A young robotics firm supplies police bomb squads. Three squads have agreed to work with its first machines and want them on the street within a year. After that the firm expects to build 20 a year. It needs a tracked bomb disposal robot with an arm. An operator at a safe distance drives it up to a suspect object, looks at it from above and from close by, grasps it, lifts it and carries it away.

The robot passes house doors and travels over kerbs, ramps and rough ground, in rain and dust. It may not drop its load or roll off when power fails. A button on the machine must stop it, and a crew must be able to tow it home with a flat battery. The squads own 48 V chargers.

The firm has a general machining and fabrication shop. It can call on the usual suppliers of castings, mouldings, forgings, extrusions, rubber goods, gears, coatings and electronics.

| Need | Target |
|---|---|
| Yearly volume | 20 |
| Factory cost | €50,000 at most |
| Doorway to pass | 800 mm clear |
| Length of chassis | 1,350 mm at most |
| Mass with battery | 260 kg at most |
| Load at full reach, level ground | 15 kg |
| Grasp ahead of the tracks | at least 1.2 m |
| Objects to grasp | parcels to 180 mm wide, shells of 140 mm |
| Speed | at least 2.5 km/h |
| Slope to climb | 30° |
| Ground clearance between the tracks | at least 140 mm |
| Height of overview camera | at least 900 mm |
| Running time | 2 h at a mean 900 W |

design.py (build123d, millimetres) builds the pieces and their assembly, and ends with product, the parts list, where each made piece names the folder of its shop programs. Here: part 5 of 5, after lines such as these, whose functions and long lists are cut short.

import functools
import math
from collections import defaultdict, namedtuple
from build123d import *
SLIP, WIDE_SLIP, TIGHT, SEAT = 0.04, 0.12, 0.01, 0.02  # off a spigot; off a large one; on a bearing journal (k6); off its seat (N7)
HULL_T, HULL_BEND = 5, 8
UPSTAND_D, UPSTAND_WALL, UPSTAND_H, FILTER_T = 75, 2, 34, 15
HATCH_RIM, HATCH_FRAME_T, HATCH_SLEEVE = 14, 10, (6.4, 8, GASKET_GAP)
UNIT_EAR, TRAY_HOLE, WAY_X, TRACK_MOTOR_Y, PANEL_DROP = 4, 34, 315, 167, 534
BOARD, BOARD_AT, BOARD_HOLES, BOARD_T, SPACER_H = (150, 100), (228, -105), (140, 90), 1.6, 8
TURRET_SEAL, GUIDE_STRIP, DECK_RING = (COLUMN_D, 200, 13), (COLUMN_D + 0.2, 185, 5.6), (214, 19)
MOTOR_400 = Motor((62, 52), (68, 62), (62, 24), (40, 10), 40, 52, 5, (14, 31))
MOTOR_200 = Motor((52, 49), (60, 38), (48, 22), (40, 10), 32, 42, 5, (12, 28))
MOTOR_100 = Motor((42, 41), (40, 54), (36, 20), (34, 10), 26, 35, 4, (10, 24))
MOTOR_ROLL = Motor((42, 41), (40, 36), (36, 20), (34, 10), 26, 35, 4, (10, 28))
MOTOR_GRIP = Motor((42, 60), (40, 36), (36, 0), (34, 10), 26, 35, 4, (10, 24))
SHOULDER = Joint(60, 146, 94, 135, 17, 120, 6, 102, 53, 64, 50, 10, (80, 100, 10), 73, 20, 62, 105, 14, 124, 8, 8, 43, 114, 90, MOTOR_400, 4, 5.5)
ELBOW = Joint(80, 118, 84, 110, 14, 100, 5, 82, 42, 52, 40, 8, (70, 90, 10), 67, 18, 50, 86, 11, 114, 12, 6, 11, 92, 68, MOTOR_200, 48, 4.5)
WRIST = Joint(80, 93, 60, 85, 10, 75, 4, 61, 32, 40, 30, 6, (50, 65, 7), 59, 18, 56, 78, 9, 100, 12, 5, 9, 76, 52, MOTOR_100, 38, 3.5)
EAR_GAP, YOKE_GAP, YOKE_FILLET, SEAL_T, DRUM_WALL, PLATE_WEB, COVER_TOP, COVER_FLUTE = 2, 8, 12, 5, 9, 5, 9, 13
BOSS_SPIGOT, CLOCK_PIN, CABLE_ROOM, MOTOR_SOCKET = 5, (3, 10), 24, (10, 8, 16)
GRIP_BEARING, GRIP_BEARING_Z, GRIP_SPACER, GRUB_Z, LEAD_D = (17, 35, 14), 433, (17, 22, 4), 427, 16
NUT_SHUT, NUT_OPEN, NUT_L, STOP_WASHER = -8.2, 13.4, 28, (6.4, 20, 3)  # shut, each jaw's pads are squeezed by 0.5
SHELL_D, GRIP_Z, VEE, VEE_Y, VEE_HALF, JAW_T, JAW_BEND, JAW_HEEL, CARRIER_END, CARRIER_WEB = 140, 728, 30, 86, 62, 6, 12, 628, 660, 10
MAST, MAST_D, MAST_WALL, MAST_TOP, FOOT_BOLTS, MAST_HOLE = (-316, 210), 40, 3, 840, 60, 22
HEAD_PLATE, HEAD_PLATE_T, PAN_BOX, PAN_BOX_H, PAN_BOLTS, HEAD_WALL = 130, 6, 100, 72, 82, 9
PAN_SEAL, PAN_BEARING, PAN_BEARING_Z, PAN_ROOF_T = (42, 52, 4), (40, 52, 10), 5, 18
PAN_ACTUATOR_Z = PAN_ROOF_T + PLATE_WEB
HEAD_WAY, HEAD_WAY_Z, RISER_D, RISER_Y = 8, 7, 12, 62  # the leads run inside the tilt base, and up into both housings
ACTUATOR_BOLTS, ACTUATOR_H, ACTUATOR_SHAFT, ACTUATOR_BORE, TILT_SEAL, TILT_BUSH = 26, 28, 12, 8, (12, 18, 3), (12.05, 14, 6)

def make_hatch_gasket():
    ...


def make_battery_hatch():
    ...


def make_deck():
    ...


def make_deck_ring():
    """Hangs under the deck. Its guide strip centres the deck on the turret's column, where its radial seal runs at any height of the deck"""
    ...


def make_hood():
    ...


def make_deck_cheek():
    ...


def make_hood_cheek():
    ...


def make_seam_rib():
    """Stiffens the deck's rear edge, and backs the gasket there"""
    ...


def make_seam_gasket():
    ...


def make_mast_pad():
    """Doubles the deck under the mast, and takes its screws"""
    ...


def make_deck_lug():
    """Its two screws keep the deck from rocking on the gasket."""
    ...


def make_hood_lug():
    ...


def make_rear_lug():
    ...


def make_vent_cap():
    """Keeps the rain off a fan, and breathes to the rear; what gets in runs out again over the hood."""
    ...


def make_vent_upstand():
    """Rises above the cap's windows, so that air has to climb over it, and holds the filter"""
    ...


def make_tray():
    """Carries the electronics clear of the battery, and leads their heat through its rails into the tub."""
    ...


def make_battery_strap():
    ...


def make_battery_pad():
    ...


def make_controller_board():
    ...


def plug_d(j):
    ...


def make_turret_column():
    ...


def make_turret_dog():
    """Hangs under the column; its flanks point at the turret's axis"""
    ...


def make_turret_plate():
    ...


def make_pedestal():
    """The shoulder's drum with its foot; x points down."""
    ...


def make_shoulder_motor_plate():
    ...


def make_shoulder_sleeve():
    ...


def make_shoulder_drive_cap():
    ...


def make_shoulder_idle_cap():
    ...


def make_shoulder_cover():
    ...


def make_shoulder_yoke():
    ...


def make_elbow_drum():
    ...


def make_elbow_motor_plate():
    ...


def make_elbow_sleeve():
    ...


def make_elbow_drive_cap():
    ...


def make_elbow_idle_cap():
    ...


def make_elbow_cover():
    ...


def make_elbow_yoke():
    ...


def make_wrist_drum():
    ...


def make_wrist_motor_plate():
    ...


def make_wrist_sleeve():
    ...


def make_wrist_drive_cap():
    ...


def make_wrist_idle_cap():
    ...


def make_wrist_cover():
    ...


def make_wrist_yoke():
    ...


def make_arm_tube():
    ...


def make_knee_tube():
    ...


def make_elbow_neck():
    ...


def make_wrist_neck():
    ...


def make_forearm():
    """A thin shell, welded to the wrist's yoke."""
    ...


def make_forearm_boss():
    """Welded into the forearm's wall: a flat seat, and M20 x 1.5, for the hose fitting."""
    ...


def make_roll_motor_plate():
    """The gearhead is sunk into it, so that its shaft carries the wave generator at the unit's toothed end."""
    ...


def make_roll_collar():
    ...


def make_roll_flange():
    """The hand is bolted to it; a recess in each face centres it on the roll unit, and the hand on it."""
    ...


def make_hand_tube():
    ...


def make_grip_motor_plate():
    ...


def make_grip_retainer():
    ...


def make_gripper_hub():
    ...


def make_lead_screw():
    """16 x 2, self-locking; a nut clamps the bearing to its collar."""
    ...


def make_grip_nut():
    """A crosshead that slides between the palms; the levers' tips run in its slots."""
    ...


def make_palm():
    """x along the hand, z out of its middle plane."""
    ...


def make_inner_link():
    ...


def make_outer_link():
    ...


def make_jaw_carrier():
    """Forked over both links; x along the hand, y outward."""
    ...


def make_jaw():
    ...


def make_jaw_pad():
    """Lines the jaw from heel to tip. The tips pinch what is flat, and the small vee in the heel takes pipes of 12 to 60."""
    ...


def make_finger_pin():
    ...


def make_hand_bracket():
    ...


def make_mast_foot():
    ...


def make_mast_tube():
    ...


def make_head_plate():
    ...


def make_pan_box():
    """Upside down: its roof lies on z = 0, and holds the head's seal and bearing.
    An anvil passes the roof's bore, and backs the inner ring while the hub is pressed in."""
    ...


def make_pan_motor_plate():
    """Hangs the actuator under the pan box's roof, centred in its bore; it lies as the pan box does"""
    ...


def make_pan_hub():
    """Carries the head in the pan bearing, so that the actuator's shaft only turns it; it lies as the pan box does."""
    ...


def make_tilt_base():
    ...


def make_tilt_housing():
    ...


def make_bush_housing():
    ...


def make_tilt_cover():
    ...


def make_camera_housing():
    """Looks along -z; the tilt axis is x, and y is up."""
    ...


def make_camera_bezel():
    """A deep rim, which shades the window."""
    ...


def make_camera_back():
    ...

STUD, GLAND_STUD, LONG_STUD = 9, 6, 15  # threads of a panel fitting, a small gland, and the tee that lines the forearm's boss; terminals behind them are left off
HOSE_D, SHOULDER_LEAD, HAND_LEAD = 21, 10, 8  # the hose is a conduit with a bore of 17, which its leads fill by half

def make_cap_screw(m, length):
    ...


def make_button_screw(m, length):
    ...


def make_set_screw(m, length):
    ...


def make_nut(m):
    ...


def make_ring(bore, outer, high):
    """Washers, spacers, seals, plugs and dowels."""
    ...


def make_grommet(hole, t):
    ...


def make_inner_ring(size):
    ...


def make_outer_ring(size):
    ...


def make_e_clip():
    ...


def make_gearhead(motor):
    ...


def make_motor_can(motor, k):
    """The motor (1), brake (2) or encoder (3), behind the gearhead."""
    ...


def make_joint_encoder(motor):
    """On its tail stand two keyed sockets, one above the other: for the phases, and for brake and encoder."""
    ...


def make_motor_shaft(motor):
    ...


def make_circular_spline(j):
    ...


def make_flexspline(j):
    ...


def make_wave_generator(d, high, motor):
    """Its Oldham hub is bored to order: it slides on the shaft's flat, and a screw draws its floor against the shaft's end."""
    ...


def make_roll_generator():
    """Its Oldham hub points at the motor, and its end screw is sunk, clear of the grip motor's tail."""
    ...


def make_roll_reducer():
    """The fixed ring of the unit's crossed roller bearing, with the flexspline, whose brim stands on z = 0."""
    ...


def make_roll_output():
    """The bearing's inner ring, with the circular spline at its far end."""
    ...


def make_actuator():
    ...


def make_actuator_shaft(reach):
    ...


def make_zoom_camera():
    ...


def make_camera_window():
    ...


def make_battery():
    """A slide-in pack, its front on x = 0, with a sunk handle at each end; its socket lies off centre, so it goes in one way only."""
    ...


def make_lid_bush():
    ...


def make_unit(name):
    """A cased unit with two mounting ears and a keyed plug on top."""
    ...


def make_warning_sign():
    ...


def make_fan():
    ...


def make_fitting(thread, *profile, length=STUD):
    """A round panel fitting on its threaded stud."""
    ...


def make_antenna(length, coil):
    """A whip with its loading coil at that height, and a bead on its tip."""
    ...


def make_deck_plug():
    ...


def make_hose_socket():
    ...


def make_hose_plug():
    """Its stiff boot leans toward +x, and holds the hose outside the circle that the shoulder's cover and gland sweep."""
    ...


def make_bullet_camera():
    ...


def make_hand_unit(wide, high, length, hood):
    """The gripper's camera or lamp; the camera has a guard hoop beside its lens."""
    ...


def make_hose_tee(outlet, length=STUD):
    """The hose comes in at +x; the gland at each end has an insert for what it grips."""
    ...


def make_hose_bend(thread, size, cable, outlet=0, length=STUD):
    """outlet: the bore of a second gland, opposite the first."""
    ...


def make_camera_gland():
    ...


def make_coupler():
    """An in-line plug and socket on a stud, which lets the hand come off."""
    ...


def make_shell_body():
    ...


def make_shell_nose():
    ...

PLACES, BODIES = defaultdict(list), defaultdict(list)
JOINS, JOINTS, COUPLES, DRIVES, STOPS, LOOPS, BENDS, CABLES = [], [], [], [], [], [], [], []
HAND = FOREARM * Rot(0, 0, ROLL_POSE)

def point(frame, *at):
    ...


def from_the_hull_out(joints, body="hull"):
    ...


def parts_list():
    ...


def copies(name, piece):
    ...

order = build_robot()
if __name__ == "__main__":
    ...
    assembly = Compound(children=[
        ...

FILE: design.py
        *copies("Turret column", make_turret_column()),  # Turret column
        *copies("Turret dog", make_turret_dog()),  # Turret dog
        *copies("Cap screw M8x20", make_cap_screw(8, 20)),  # Cap screw M8x20
        *copies("Cap screw M10x20", make_cap_screw(10, 20)),  # Cap screw M10x20
        *copies("Battery pad", make_battery_pad()),  # Battery pad
        *copies("Battery", make_battery()),  # Battery
        *copies("Battery hatch", make_battery_hatch()),  # Battery hatch
        *copies("Hatch gasket", make_hatch_gasket()),  # Hatch gasket
        *copies("Hatch sleeve", make_ring(*HATCH_SLEEVE)),  # Hatch sleeve
        *copies("Cap screw M6x18", make_cap_screw(6, 18)),  # Cap screw M6x18
        *copies("Battery strap", make_battery_strap()),  # Battery strap
        *copies("Cap screw M6x16", make_cap_screw(6, 16)),  # Cap screw M6x16
        *copies("Tray", make_tray()),  # Tray
        *copies("Tray grommet", make_grommet(TRAY_HOLE, HULL_T)),  # Tray grommet
        *copies("Arm driver", make_unit("Arm driver")),  # Arm driver
        *copies("Cap screw M4x8", make_cap_screw(4, 8)),  # Cap screw M4x8
        *copies("Video switch", make_unit("Video switch")),  # Video switch
        *copies("Radio", make_unit("Radio")),  # Radio
        *copies("Track driver", make_unit("Track driver")),  # Track driver
        *copies("Converter", make_unit("Converter")),  # Converter
        *copies("Contactor", make_unit("Contactor")),  # Contactor
        *copies("Safety relay", make_unit("Safety relay")),  # Safety relay
        *copies("Fuse holder", make_unit("Fuse holder")),  # Fuse holder
        *copies("Bus bar", make_unit("Bus bar")),  # Bus bar
        *copies("Fuse block", make_unit("Fuse block")),  # Fuse block
        *copies("Tilt sensor", make_unit("Tilt sensor")),  # Tilt sensor
        *copies("Board spacer", make_ring(3.2, 6, SPACER_H)),  # Board spacer
        *copies("Controller board", make_controller_board()),  # Controller board
        *copies("Cap screw M3x14", make_cap_screw(3, 14)),  # Cap screw M3x14
        *copies("Deck", make_deck()),  # Deck
        *copies("Deck lug", make_deck_lug()),  # Deck lug
        *copies("Deck cheek", make_deck_cheek()),  # Deck cheek
        *copies("Deck ring", make_deck_ring()),  # Deck ring
        *copies("Guide strip", make_ring(*GUIDE_STRIP)),  # Guide strip
        *copies("Mast pad", make_mast_pad()),  # Mast pad
        *copies("Seam rib", make_seam_rib()),  # Seam rib
        *copies("Seam gasket", make_seam_gasket()),  # Seam gasket
        *copies("Deck plug", make_deck_plug()),  # Deck plug
        *copies("Hose socket", make_hose_socket()),  # Hose socket
        *copies("Hose plug", make_hose_plug()),  # Hose plug
        *copies("Panel nut M44", make_nut(44)),  # Panel nut M44
        *copies("Bullet camera", make_bullet_camera()),  # Bullet camera
        *copies("Satellite antenna", make_fitting(12, (50, 0), (50, 6), (46, 6), (46, 20, 6))),  # Satellite antenna
        *copies("Lamp switch", make_fitting(12, (16, 0), (16, 4), (11, 4), (10, 14), (5, 16), (6, 32, 1))),  # Lamp switch
        *copies("Mast grommet", make_grommet(MAST_HOLE, HEAD_PLATE_T)),  # Mast grommet
        *copies("Mast foot", make_mast_foot()),  # Mast foot
        *copies("Mast tube", make_mast_tube()),  # Mast tube
        *copies("Head plate", make_head_plate()),  # Head plate
        *copies("Cap screw M6x20", make_cap_screw(6, 20)),  # Cap screw M6x20
        *copies("Hood", make_hood()),  # Hood
        *copies("Hood lug", make_hood_lug()),  # Hood lug
        *copies("Hood cheek", make_hood_cheek()),  # Hood cheek
        *copies("Rear lug", make_rear_lug()),  # Rear lug
        *copies("Vent upstand", make_vent_upstand()),  # Vent upstand
        *copies("Vent filter", make_ring(0, UPSTAND_D - 2 * UPSTAND_WALL, FILTER_T)),  # Vent filter
        *copies("Vent cap", make_vent_cap()),  # Vent cap
        *copies("Fan", make_fan()),  # Fan
        *copies("Cap screw M4x35", make_cap_screw(4, 35)),  # Cap screw M4x35
        *copies("Antenna", make_antenna(890, 480)),  # Antenna
        *copies("Short antenna", make_antenna(600, 300)),  # Short antenna
        *copies("Warning sign", make_warning_sign()),  # Warning sign
        *copies("Lid bush", make_lid_bush()),  # Lid bush
        *copies("Pan box", make_pan_box()),  # Pan box
        *copies("Pan motor plate", make_pan_motor_plate()),  # Pan motor plate
        *copies("Head actuator", make_actuator()),  # Head actuator
        *copies("Head actuator shaft", make_actuator_shaft(HEAD_WALL + 11)),  # Head actuator shaft
        *copies("Pan actuator shaft", make_actuator_shaft(PAN_ACTUATOR_Z + 9)),  # Pan actuator shaft
        *copies("Pan bearing inner ring", make_inner_ring(PAN_BEARING)),  # Pan bearing inner ring
        *copies("Pan bearing outer ring", make_outer_ring(PAN_BEARING)),  # Pan bearing outer ring
        *copies("Pan seal", make_ring(*PAN_SEAL)),  # Pan seal
        *copies("Pan hub", make_pan_hub()),  # Pan hub
        *copies("Base plug", make_ring(0, HEAD_WAY, 6)),  # Base plug
        *copies("Button screw M3x8", make_button_screw(3, 8)),  # Button screw M3x8
        *copies("Camera housing", make_camera_housing()),  # Camera housing
        *copies("Tilt pin", make_ring(ACTUATOR_BORE, ACTUATOR_SHAFT + TIGHT, 22)),  # Tilt pin
        *copies("Zoom camera", make_zoom_camera()),  # Zoom camera
        *copies("Button screw M3x10", make_button_screw(3, 10)),  # Button screw M3x10
        *copies("Camera bezel", make_camera_bezel()),  # Camera bezel
        *copies("Camera window", make_camera_window()),  # Camera window
        *copies("Button screw M3x12", make_button_screw(3, 12)),  # Button screw M3x12
        *copies("Camera back", make_camera_back()),  # Camera back
        *copies("Tilt housing", make_tilt_housing()),  # Tilt housing
        *copies("Bush housing", make_bush_housing()),  # Bush housing
        *copies("Tilt bush", make_ring(*TILT_BUSH)),  # Tilt bush
        *copies("Tilt seal", make_ring(*TILT_SEAL)),  # Tilt seal
        *copies("Tilt cover", make_tilt_cover()),  # Tilt cover
        *copies("Set screw M4x8", make_set_screw(4, 8)),  # Set screw M4x8
        *copies("Tilt base", make_tilt_base()),  # Tilt base
        *copies("Cap screw M4x12", make_cap_screw(4, 12)),  # Cap screw M4x12
        *copies("Cap screw M4x16", make_cap_screw(4, 16)),  # Cap screw M4x16
        *copies("Pedestal", make_pedestal()),  # Pedestal
        *copies("Shoulder circular spline", make_circular_spline(SHOULDER)),  # Shoulder circular spline
        *copies("Shoulder flexspline", make_flexspline(SHOULDER)),  # Shoulder flexspline
        *copies("Shoulder wave generator", make_wave_generator(SHOULDER.cup - 2.2, SHOULDER.spline_t, SHOULDER.motor)),  # Shoulder wave generator
        *copies("Shoulder sleeve", make_shoulder_sleeve()),  # Shoulder sleeve
        *copies("Cap screw M6x90", make_cap_screw(6, 90)),  # Cap screw M6x90
        *copies("Shoulder bearing inner ring", make_inner_ring(SHOULDER.bearing)),  # Shoulder bearing inner ring
        *copies("Shoulder bearing outer ring", make_outer_ring(SHOULDER.bearing)),  # Shoulder bearing outer ring
        *copies("Shoulder seal", make_ring(SHOULDER.bearing[0] + 5, SHOULDER.bearing[1], SEAL_T)),  # Shoulder seal
        *copies("Turret plate", make_turret_plate()),  # Turret plate
        *copies("Turret plug", make_ring(0, 10, 6)),  # Turret plug
        *copies("Cap screw M10x40", make_cap_screw(10, 40)),  # Cap screw M10x40
        *copies("Turret seal", make_ring(*TURRET_SEAL)),  # Turret seal
        *copies("Cap screw M8x25", make_cap_screw(8, 25)),  # Cap screw M8x25
        *copies("Shoulder yoke", make_shoulder_yoke()),  # Shoulder yoke
        *copies("Arm tube", make_arm_tube()),  # Arm tube
        *copies("Knee tube", make_knee_tube()),  # Knee tube
        *copies("Elbow yoke", make_elbow_yoke()),  # Elbow yoke
        *copies("Shoulder drive cap", make_shoulder_drive_cap()),  # Shoulder drive cap
        *copies("Cap screw M8x16", make_cap_screw(8, 16)),  # Cap screw M8x16
        *copies("Shoulder motor plate", make_shoulder_motor_plate()),  # Shoulder motor plate
        *copies("Clocking pin", make_ring(0, *CLOCK_PIN)),  # Clocking pin
        *copies("Shoulder gearhead", make_gearhead(MOTOR_400)),  # Shoulder gearhead
        *copies("Shoulder motor", make_motor_can(MOTOR_400, 1)),  # Shoulder motor
        *copies("Shoulder brake", make_motor_can(MOTOR_400, 2)),  # Shoulder brake
        *copies("Shoulder encoder", make_joint_encoder(MOTOR_400)),  # Shoulder encoder
        *copies("Shoulder motor shaft", make_motor_shaft(MOTOR_400)),  # Shoulder motor shaft
        *copies("Cap screw M5x12", make_cap_screw(5, 12)),  # Cap screw M5x12
        *copies("Cap screw M5x16", make_cap_screw(5, 16)),  # Cap screw M5x16
        *copies("Cap screw M4x10", make_cap_screw(4, 10)),  # Cap screw M4x10
        *copies("Shoulder plug", make_ring(0, plug_d(SHOULDER), 7)),  # Shoulder plug
        *copies("Shoulder idle cap", make_shoulder_idle_cap()),  # Shoulder idle cap
        *copies("Cap screw M8x45", make_cap_screw(8, 45)),  # Cap screw M8x45
        *copies("Shoulder cover", make_shoulder_cover()),  # Shoulder cover
        *copies("Cap screw M4x40", make_cap_screw(4, 40)),  # Cap screw M4x40
        *copies("Hose bend", make_hose_bend(20, 15, SHOULDER_LEAD)),  # Hose bend
        *copies("Elbow drum", make_elbow_drum()),  # Elbow drum
        *copies("Elbow neck", make_elbow_neck()),  # Elbow neck
        *copies("Elbow circular spline", make_circular_spline(ELBOW)),  # Elbow circular spline
        *copies("Elbow flexspline", make_flexspline(ELBOW)),  # Elbow flexspline
        *copies("Elbow wave generator", make_wave_generator(ELBOW.cup - 2.2, ELBOW.spline_t, ELBOW.motor)),  # Elbow wave generator
        *copies("Elbow sleeve", make_elbow_sleeve()),  # Elbow sleeve
        *copies("Cap screw M5x70", make_cap_screw(5, 70)),  # Cap screw M5x70
        *copies("Elbow bearing inner ring", make_inner_ring(ELBOW.bearing)),  # Elbow bearing inner ring
        *copies("Elbow bearing outer ring", make_outer_ring(ELBOW.bearing)),  # Elbow bearing outer ring
        *copies("Elbow seal", make_ring(ELBOW.bearing[0] + 5, ELBOW.bearing[1], SEAL_T)),  # Elbow seal
        *copies("Wrist drum", make_wrist_drum()),  # Wrist drum
        *copies("Wrist neck", make_wrist_neck()),  # Wrist neck
        *copies("Wrist circular spline", make_circular_spline(WRIST)),  # Wrist circular spline
        *copies("Wrist flexspline", make_flexspline(WRIST)),  # Wrist flexspline
        *copies("Wrist wave generator", make_wave_generator(WRIST.cup - 2.2, WRIST.spline_t, WRIST.motor)),  # Wrist wave generator
        *copies("Wrist sleeve", make_wrist_sleeve()),  # Wrist sleeve
        *copies("Cap screw M4x55", make_cap_screw(4, 55)),  # Cap screw M4x55
        *copies("Wrist bearing inner ring", make_inner_ring(WRIST.bearing)),  # Wrist bearing inner ring
        *copies("Wrist bearing outer ring", make_outer_ring(WRIST.bearing)),  # Wrist bearing outer ring
        *copies("Wrist seal", make_ring(WRIST.bearing[0] + 5, WRIST.bearing[1], SEAL_T)),  # Wrist seal
        *copies("Cap screw M6x25", make_cap_screw(6, 25)),  # Cap screw M6x25
        *copies("Elbow drive cap", make_elbow_drive_cap()),  # Elbow drive cap
        *copies("Cap screw M6x14", make_cap_screw(6, 14)),  # Cap screw M6x14
        *copies("Elbow motor plate", make_elbow_motor_plate()),  # Elbow motor plate
        *copies("Elbow gearhead", make_gearhead(MOTOR_200)),  # Elbow gearhead
        *copies("Elbow motor", make_motor_can(MOTOR_200, 1)),  # Elbow motor
        *copies("Elbow brake", make_motor_can(MOTOR_200, 2)),  # Elbow brake
        *copies("Elbow encoder", make_joint_encoder(MOTOR_200)),  # Elbow encoder
        *copies("Elbow motor shaft", make_motor_shaft(MOTOR_200)),  # Elbow motor shaft
        *copies("Cap screw M5x60", make_cap_screw(5, 60)),  # Cap screw M5x60
        *copies("Elbow plug", make_ring(0, plug_d(ELBOW), 7)),  # Elbow plug
        *copies("Elbow idle cap", make_elbow_idle_cap()),  # Elbow idle cap
        *copies("Elbow cover", make_elbow_cover()),  # Elbow cover
        *copies("Cap screw M4x30", make_cap_screw(4, 30)),  # Cap screw M4x30
        *copies("Hose tee", make_hose_tee(HOSE_D)),  # Hose tee
        *copies("Wrist yoke", make_wrist_yoke()),  # Wrist yoke
        *copies("Forearm", make_forearm()),  # Forearm
        *copies("Forearm boss", make_forearm_boss()),  # Forearm boss
        *copies("Reducing hose tee", make_hose_tee(HAND_LEAD, LONG_STUD)),  # Reducing hose tee
        *copies("Wrist drive cap", make_wrist_drive_cap()),  # Wrist drive cap
        *copies("Wrist motor plate", make_wrist_motor_plate()),  # Wrist motor plate
        *copies("Wrist gearhead", make_gearhead(MOTOR_100)),  # Wrist gearhead
        *copies("Wrist motor", make_motor_can(MOTOR_100, 1)),  # Wrist motor
        *copies("Wrist brake", make_motor_can(MOTOR_100, 2)),  # Wrist brake
        *copies("Wrist encoder", make_joint_encoder(MOTOR_100)),  # Wrist encoder
        *copies("Wrist motor shaft", make_motor_shaft(MOTOR_100)),  # Wrist motor shaft
        *copies("Cap screw M4x50", make_cap_screw(4, 50)),  # Cap screw M4x50
        *copies("Wrist plug", make_ring(0, plug_d(WRIST), 7)),  # Wrist plug
        *copies("Wrist idle cap", make_wrist_idle_cap()),  # Wrist idle cap
        *copies("Wrist cover", make_wrist_cover()),  # Wrist cover
        *copies("Roll motor plate", make_roll_motor_plate()),  # Roll motor plate
        *copies("Roll gearhead", make_gearhead(MOTOR_ROLL)),  # Roll gearhead
        *copies("Roll motor", make_motor_can(MOTOR_ROLL, 1)),  # Roll motor
        *copies("Roll brake", make_motor_can(MOTOR_ROLL, 2)),  # Roll brake
        *copies("Roll encoder", make_motor_can(MOTOR_ROLL, 3)),  # Roll encoder
        *copies("Roll motor shaft", make_motor_shaft(MOTOR_ROLL)),  # Roll motor shaft
        *copies("Roll reducer", make_roll_reducer()),  # Roll reducer
        *copies("Roll output", make_roll_output()),  # Roll output
        *copies("Roll wave generator", make_roll_generator()),  # Roll wave generator
        *copies("Roll collar", make_roll_collar()),  # Roll collar
        *copies("Cap screw M3x30", make_cap_screw(3, 30)),  # Cap screw M3x30

        *copies("Roll flange", make_roll_flange()),  # Roll flange
        *copies("Cap screw M3x12", make_cap_screw(3, 12)),  # Cap screw M3x12
        *copies("Hand tube", make_hand_tube()),  # Hand tube
        *copies("Cable bend", make_hose_bend(12, 9, HAND_LEAD, 6.5, GLAND_STUD)),  # Cable bend
        *copies("Camera gland", make_camera_gland()),  # Camera gland
        *copies("Coupler", make_coupler()),  # Coupler
        *copies("Grip motor plate", make_grip_motor_plate()),  # Grip motor plate
        *copies("Grip gearhead", make_gearhead(MOTOR_GRIP)),  # Grip gearhead
        *copies("Grip motor", make_motor_can(MOTOR_GRIP, 1)),  # Grip motor
        *copies("Grip encoder", make_motor_can(MOTOR_GRIP, 3)),  # Grip encoder
        *copies("Grip motor shaft", make_motor_shaft(MOTOR_GRIP)),  # Grip motor shaft
        *copies("Gripper hub", make_gripper_hub()),  # Gripper hub
        *copies("Grip bearing inner ring", make_inner_ring(GRIP_BEARING)),  # Grip bearing inner ring
        *copies("Grip bearing outer ring", make_outer_ring(GRIP_BEARING)),  # Grip bearing outer ring
        *copies("Lead screw", make_lead_screw()),  # Lead screw
        *copies("Grip retainer", make_grip_retainer()),  # Grip retainer
        *copies("Grip spacer", make_ring(*GRIP_SPACER)),  # Grip spacer
        *copies("Lock nut M16", make_nut(LEAD_D)),  # Lock nut M16
        *copies("Stop washer", make_ring(*STOP_WASHER)),  # Stop washer
        *copies("Set screw M6x8", make_set_screw(6, 8)),  # Set screw M6x8
        *copies("Grip nut", make_grip_nut()),  # Grip nut
        *copies("Palm", make_palm()),  # Palm
        *copies("Inner link", make_inner_link()),  # Inner link
        *copies("Finger pin", make_finger_pin()),  # Finger pin
        *copies("E-clip", make_e_clip()),  # E-clip
        *copies("Outer link", make_outer_link()),  # Outer link
        *copies("Jaw carrier", make_jaw_carrier()),  # Jaw carrier
        *copies("Jaw sensor", make_ring(0, 16, 6)),  # Jaw sensor
        *copies("Jaw", make_jaw()),  # Jaw
        *copies("Button screw M6x16", make_button_screw(6, 16)),  # Button screw M6x16
        *copies("Jaw pad", make_jaw_pad()),  # Jaw pad
        *copies("Hand bracket", make_hand_bracket()),  # Hand bracket
        *copies("Hand lamp", make_hand_unit(34, 30, 30, 0)),  # Hand lamp
        *copies("Hand camera", make_hand_unit(56, 58, 60, 36)),  # Hand camera
        *copies("Button screw M5x12", make_button_screw(5, 12)),  # Button screw M5x12
        *copies("Shell body", make_shell_body()),  # Shell body
        *copies("Shell nose", make_shell_nose()),  # Shell nose
    ])

    product = {
        "name": "Tracked bomb disposal robot",
        "yearly": 20,
        "pieces": parts_list(),
        "bodies": BODIES,
        # All welds are TIG. Caps, covers and flanges that face the weather are bedded in flange sealant, which is not listed
        # Bought seals, plugs, grommets, spring pins and the tilt bush are drawn at nominal size, and are sold with their interference
        "joins": JOINS,
        "joints": from_the_hull_out(JOINTS),
        "stops": STOPS,
        "loops": LOOPS,
        "couples": COUPLES,
        "bends": BENDS,
        # Pitch joints: rated and peak are the gear's limits for mean and repeated torque; the drivers' current limits keep to them.
        # With 15 kg in the jaws and the forearm level, the wrist carries 138 of its 140 N m; its gear bears shocks of 395.
        # The controller keeps the arm clear of hull, tracks, mast, antennas and hose plug, which lie within the joints' ranges.
        "drives": DRIVES,
        "tools": [{"on": "Gripper hub-1", "at": point(HAND, 0, 0, GRIP_Z), "payload_kg": 15}],
        # 48 V, 80 A: battery, fuse, isolator, contactor, bus bar. From it two track drivers (20 A, 60 A peak, 6 mm2) and six arm
        #   drivers: shoulder (10 A, 30 A peak, 2.5 mm2), turret and elbow (5 A, 1.5 mm2), wrist, roll and grip (3 A, 0.75 mm2).
        #   Each way of the bus bar has its fuse: tracks 40 A, shoulder 20 A, turret, elbow and converters 10 A, the others 5 A.
        # 24 V, 10 A: first converter, fed ahead of the contactor. Controller board, safety relay and two fans: one blows in, one out.
        #   The board's lean plug feeds the tilt sensor with 24 V, and reads it by CAN.
        # 24 V, 6 A, through the safety relay: seven brakes (0.5 A each, one output each), contactor coil, pan and tilt actuators.
        #   Both contacts of the stop button drop the relay, and with it every drive. The board senses this rail. The relay stays
        #   off until the button is pulled out, the contactor's mirror contact is shut, and the operator's reset has come:
        #   a small relay on the board then closes a dry contact across its reset terminals for half a second.
        # 12 V, 10 A: second converter, fed ahead of the contactor, so that video stays live. It feeds only the fuse block (2.5 mm2), which has
        #   a way for each load: two radios (2 A each), video switch, four cameras and, through its switch, the hand's lamp (1 A each).
        #   The tether socket has a lead to the first radio for the orders, and one to the video switch for the video.
        # The shoulder's hybrid cable, on the deck plug, carries its phases, encoder and brake; the arm's encoders keep their count without power.
        #   The hose has twelve loose leads on 44 of its plug's 56 contacts: phases (12) and encoders (16) of elbow, wrist, roll and grip,
        #   brakes (6), hand camera (4), lamp (2), jaw sensor (2) and their screens (2). The jaw sensor is a 24 V loop of 4 to 20 mA
        #   on the board's force plug. The board's head plug feeds pan and tilt with 24 V (2 A fuse) and CAN, each by its own lead.
        # Without power, a knob on the rear plate pulls each track's brake off, and the robot can be towed.
        "cables": CABLES,
        "order": order,
        "show": [
            {"move": {"left track": 360, "right track": 360, "shoulder": 5, "wrist": 45, "roll": 90, "pan": -30, "tilt": 20}, "seconds": 2.2},
            {"move": {"turret": 40, "shoulder": -34, "elbow": -34, "wrist": 27, "pan": -45, "tilt": -40}, "seconds": 2.8},
            {"move": {"grip": -2400}, "seconds": 1},
        ],
        "spec": {"grams": 230000, "volts": 48, "watts": 900, "run_hours": 2},
    }
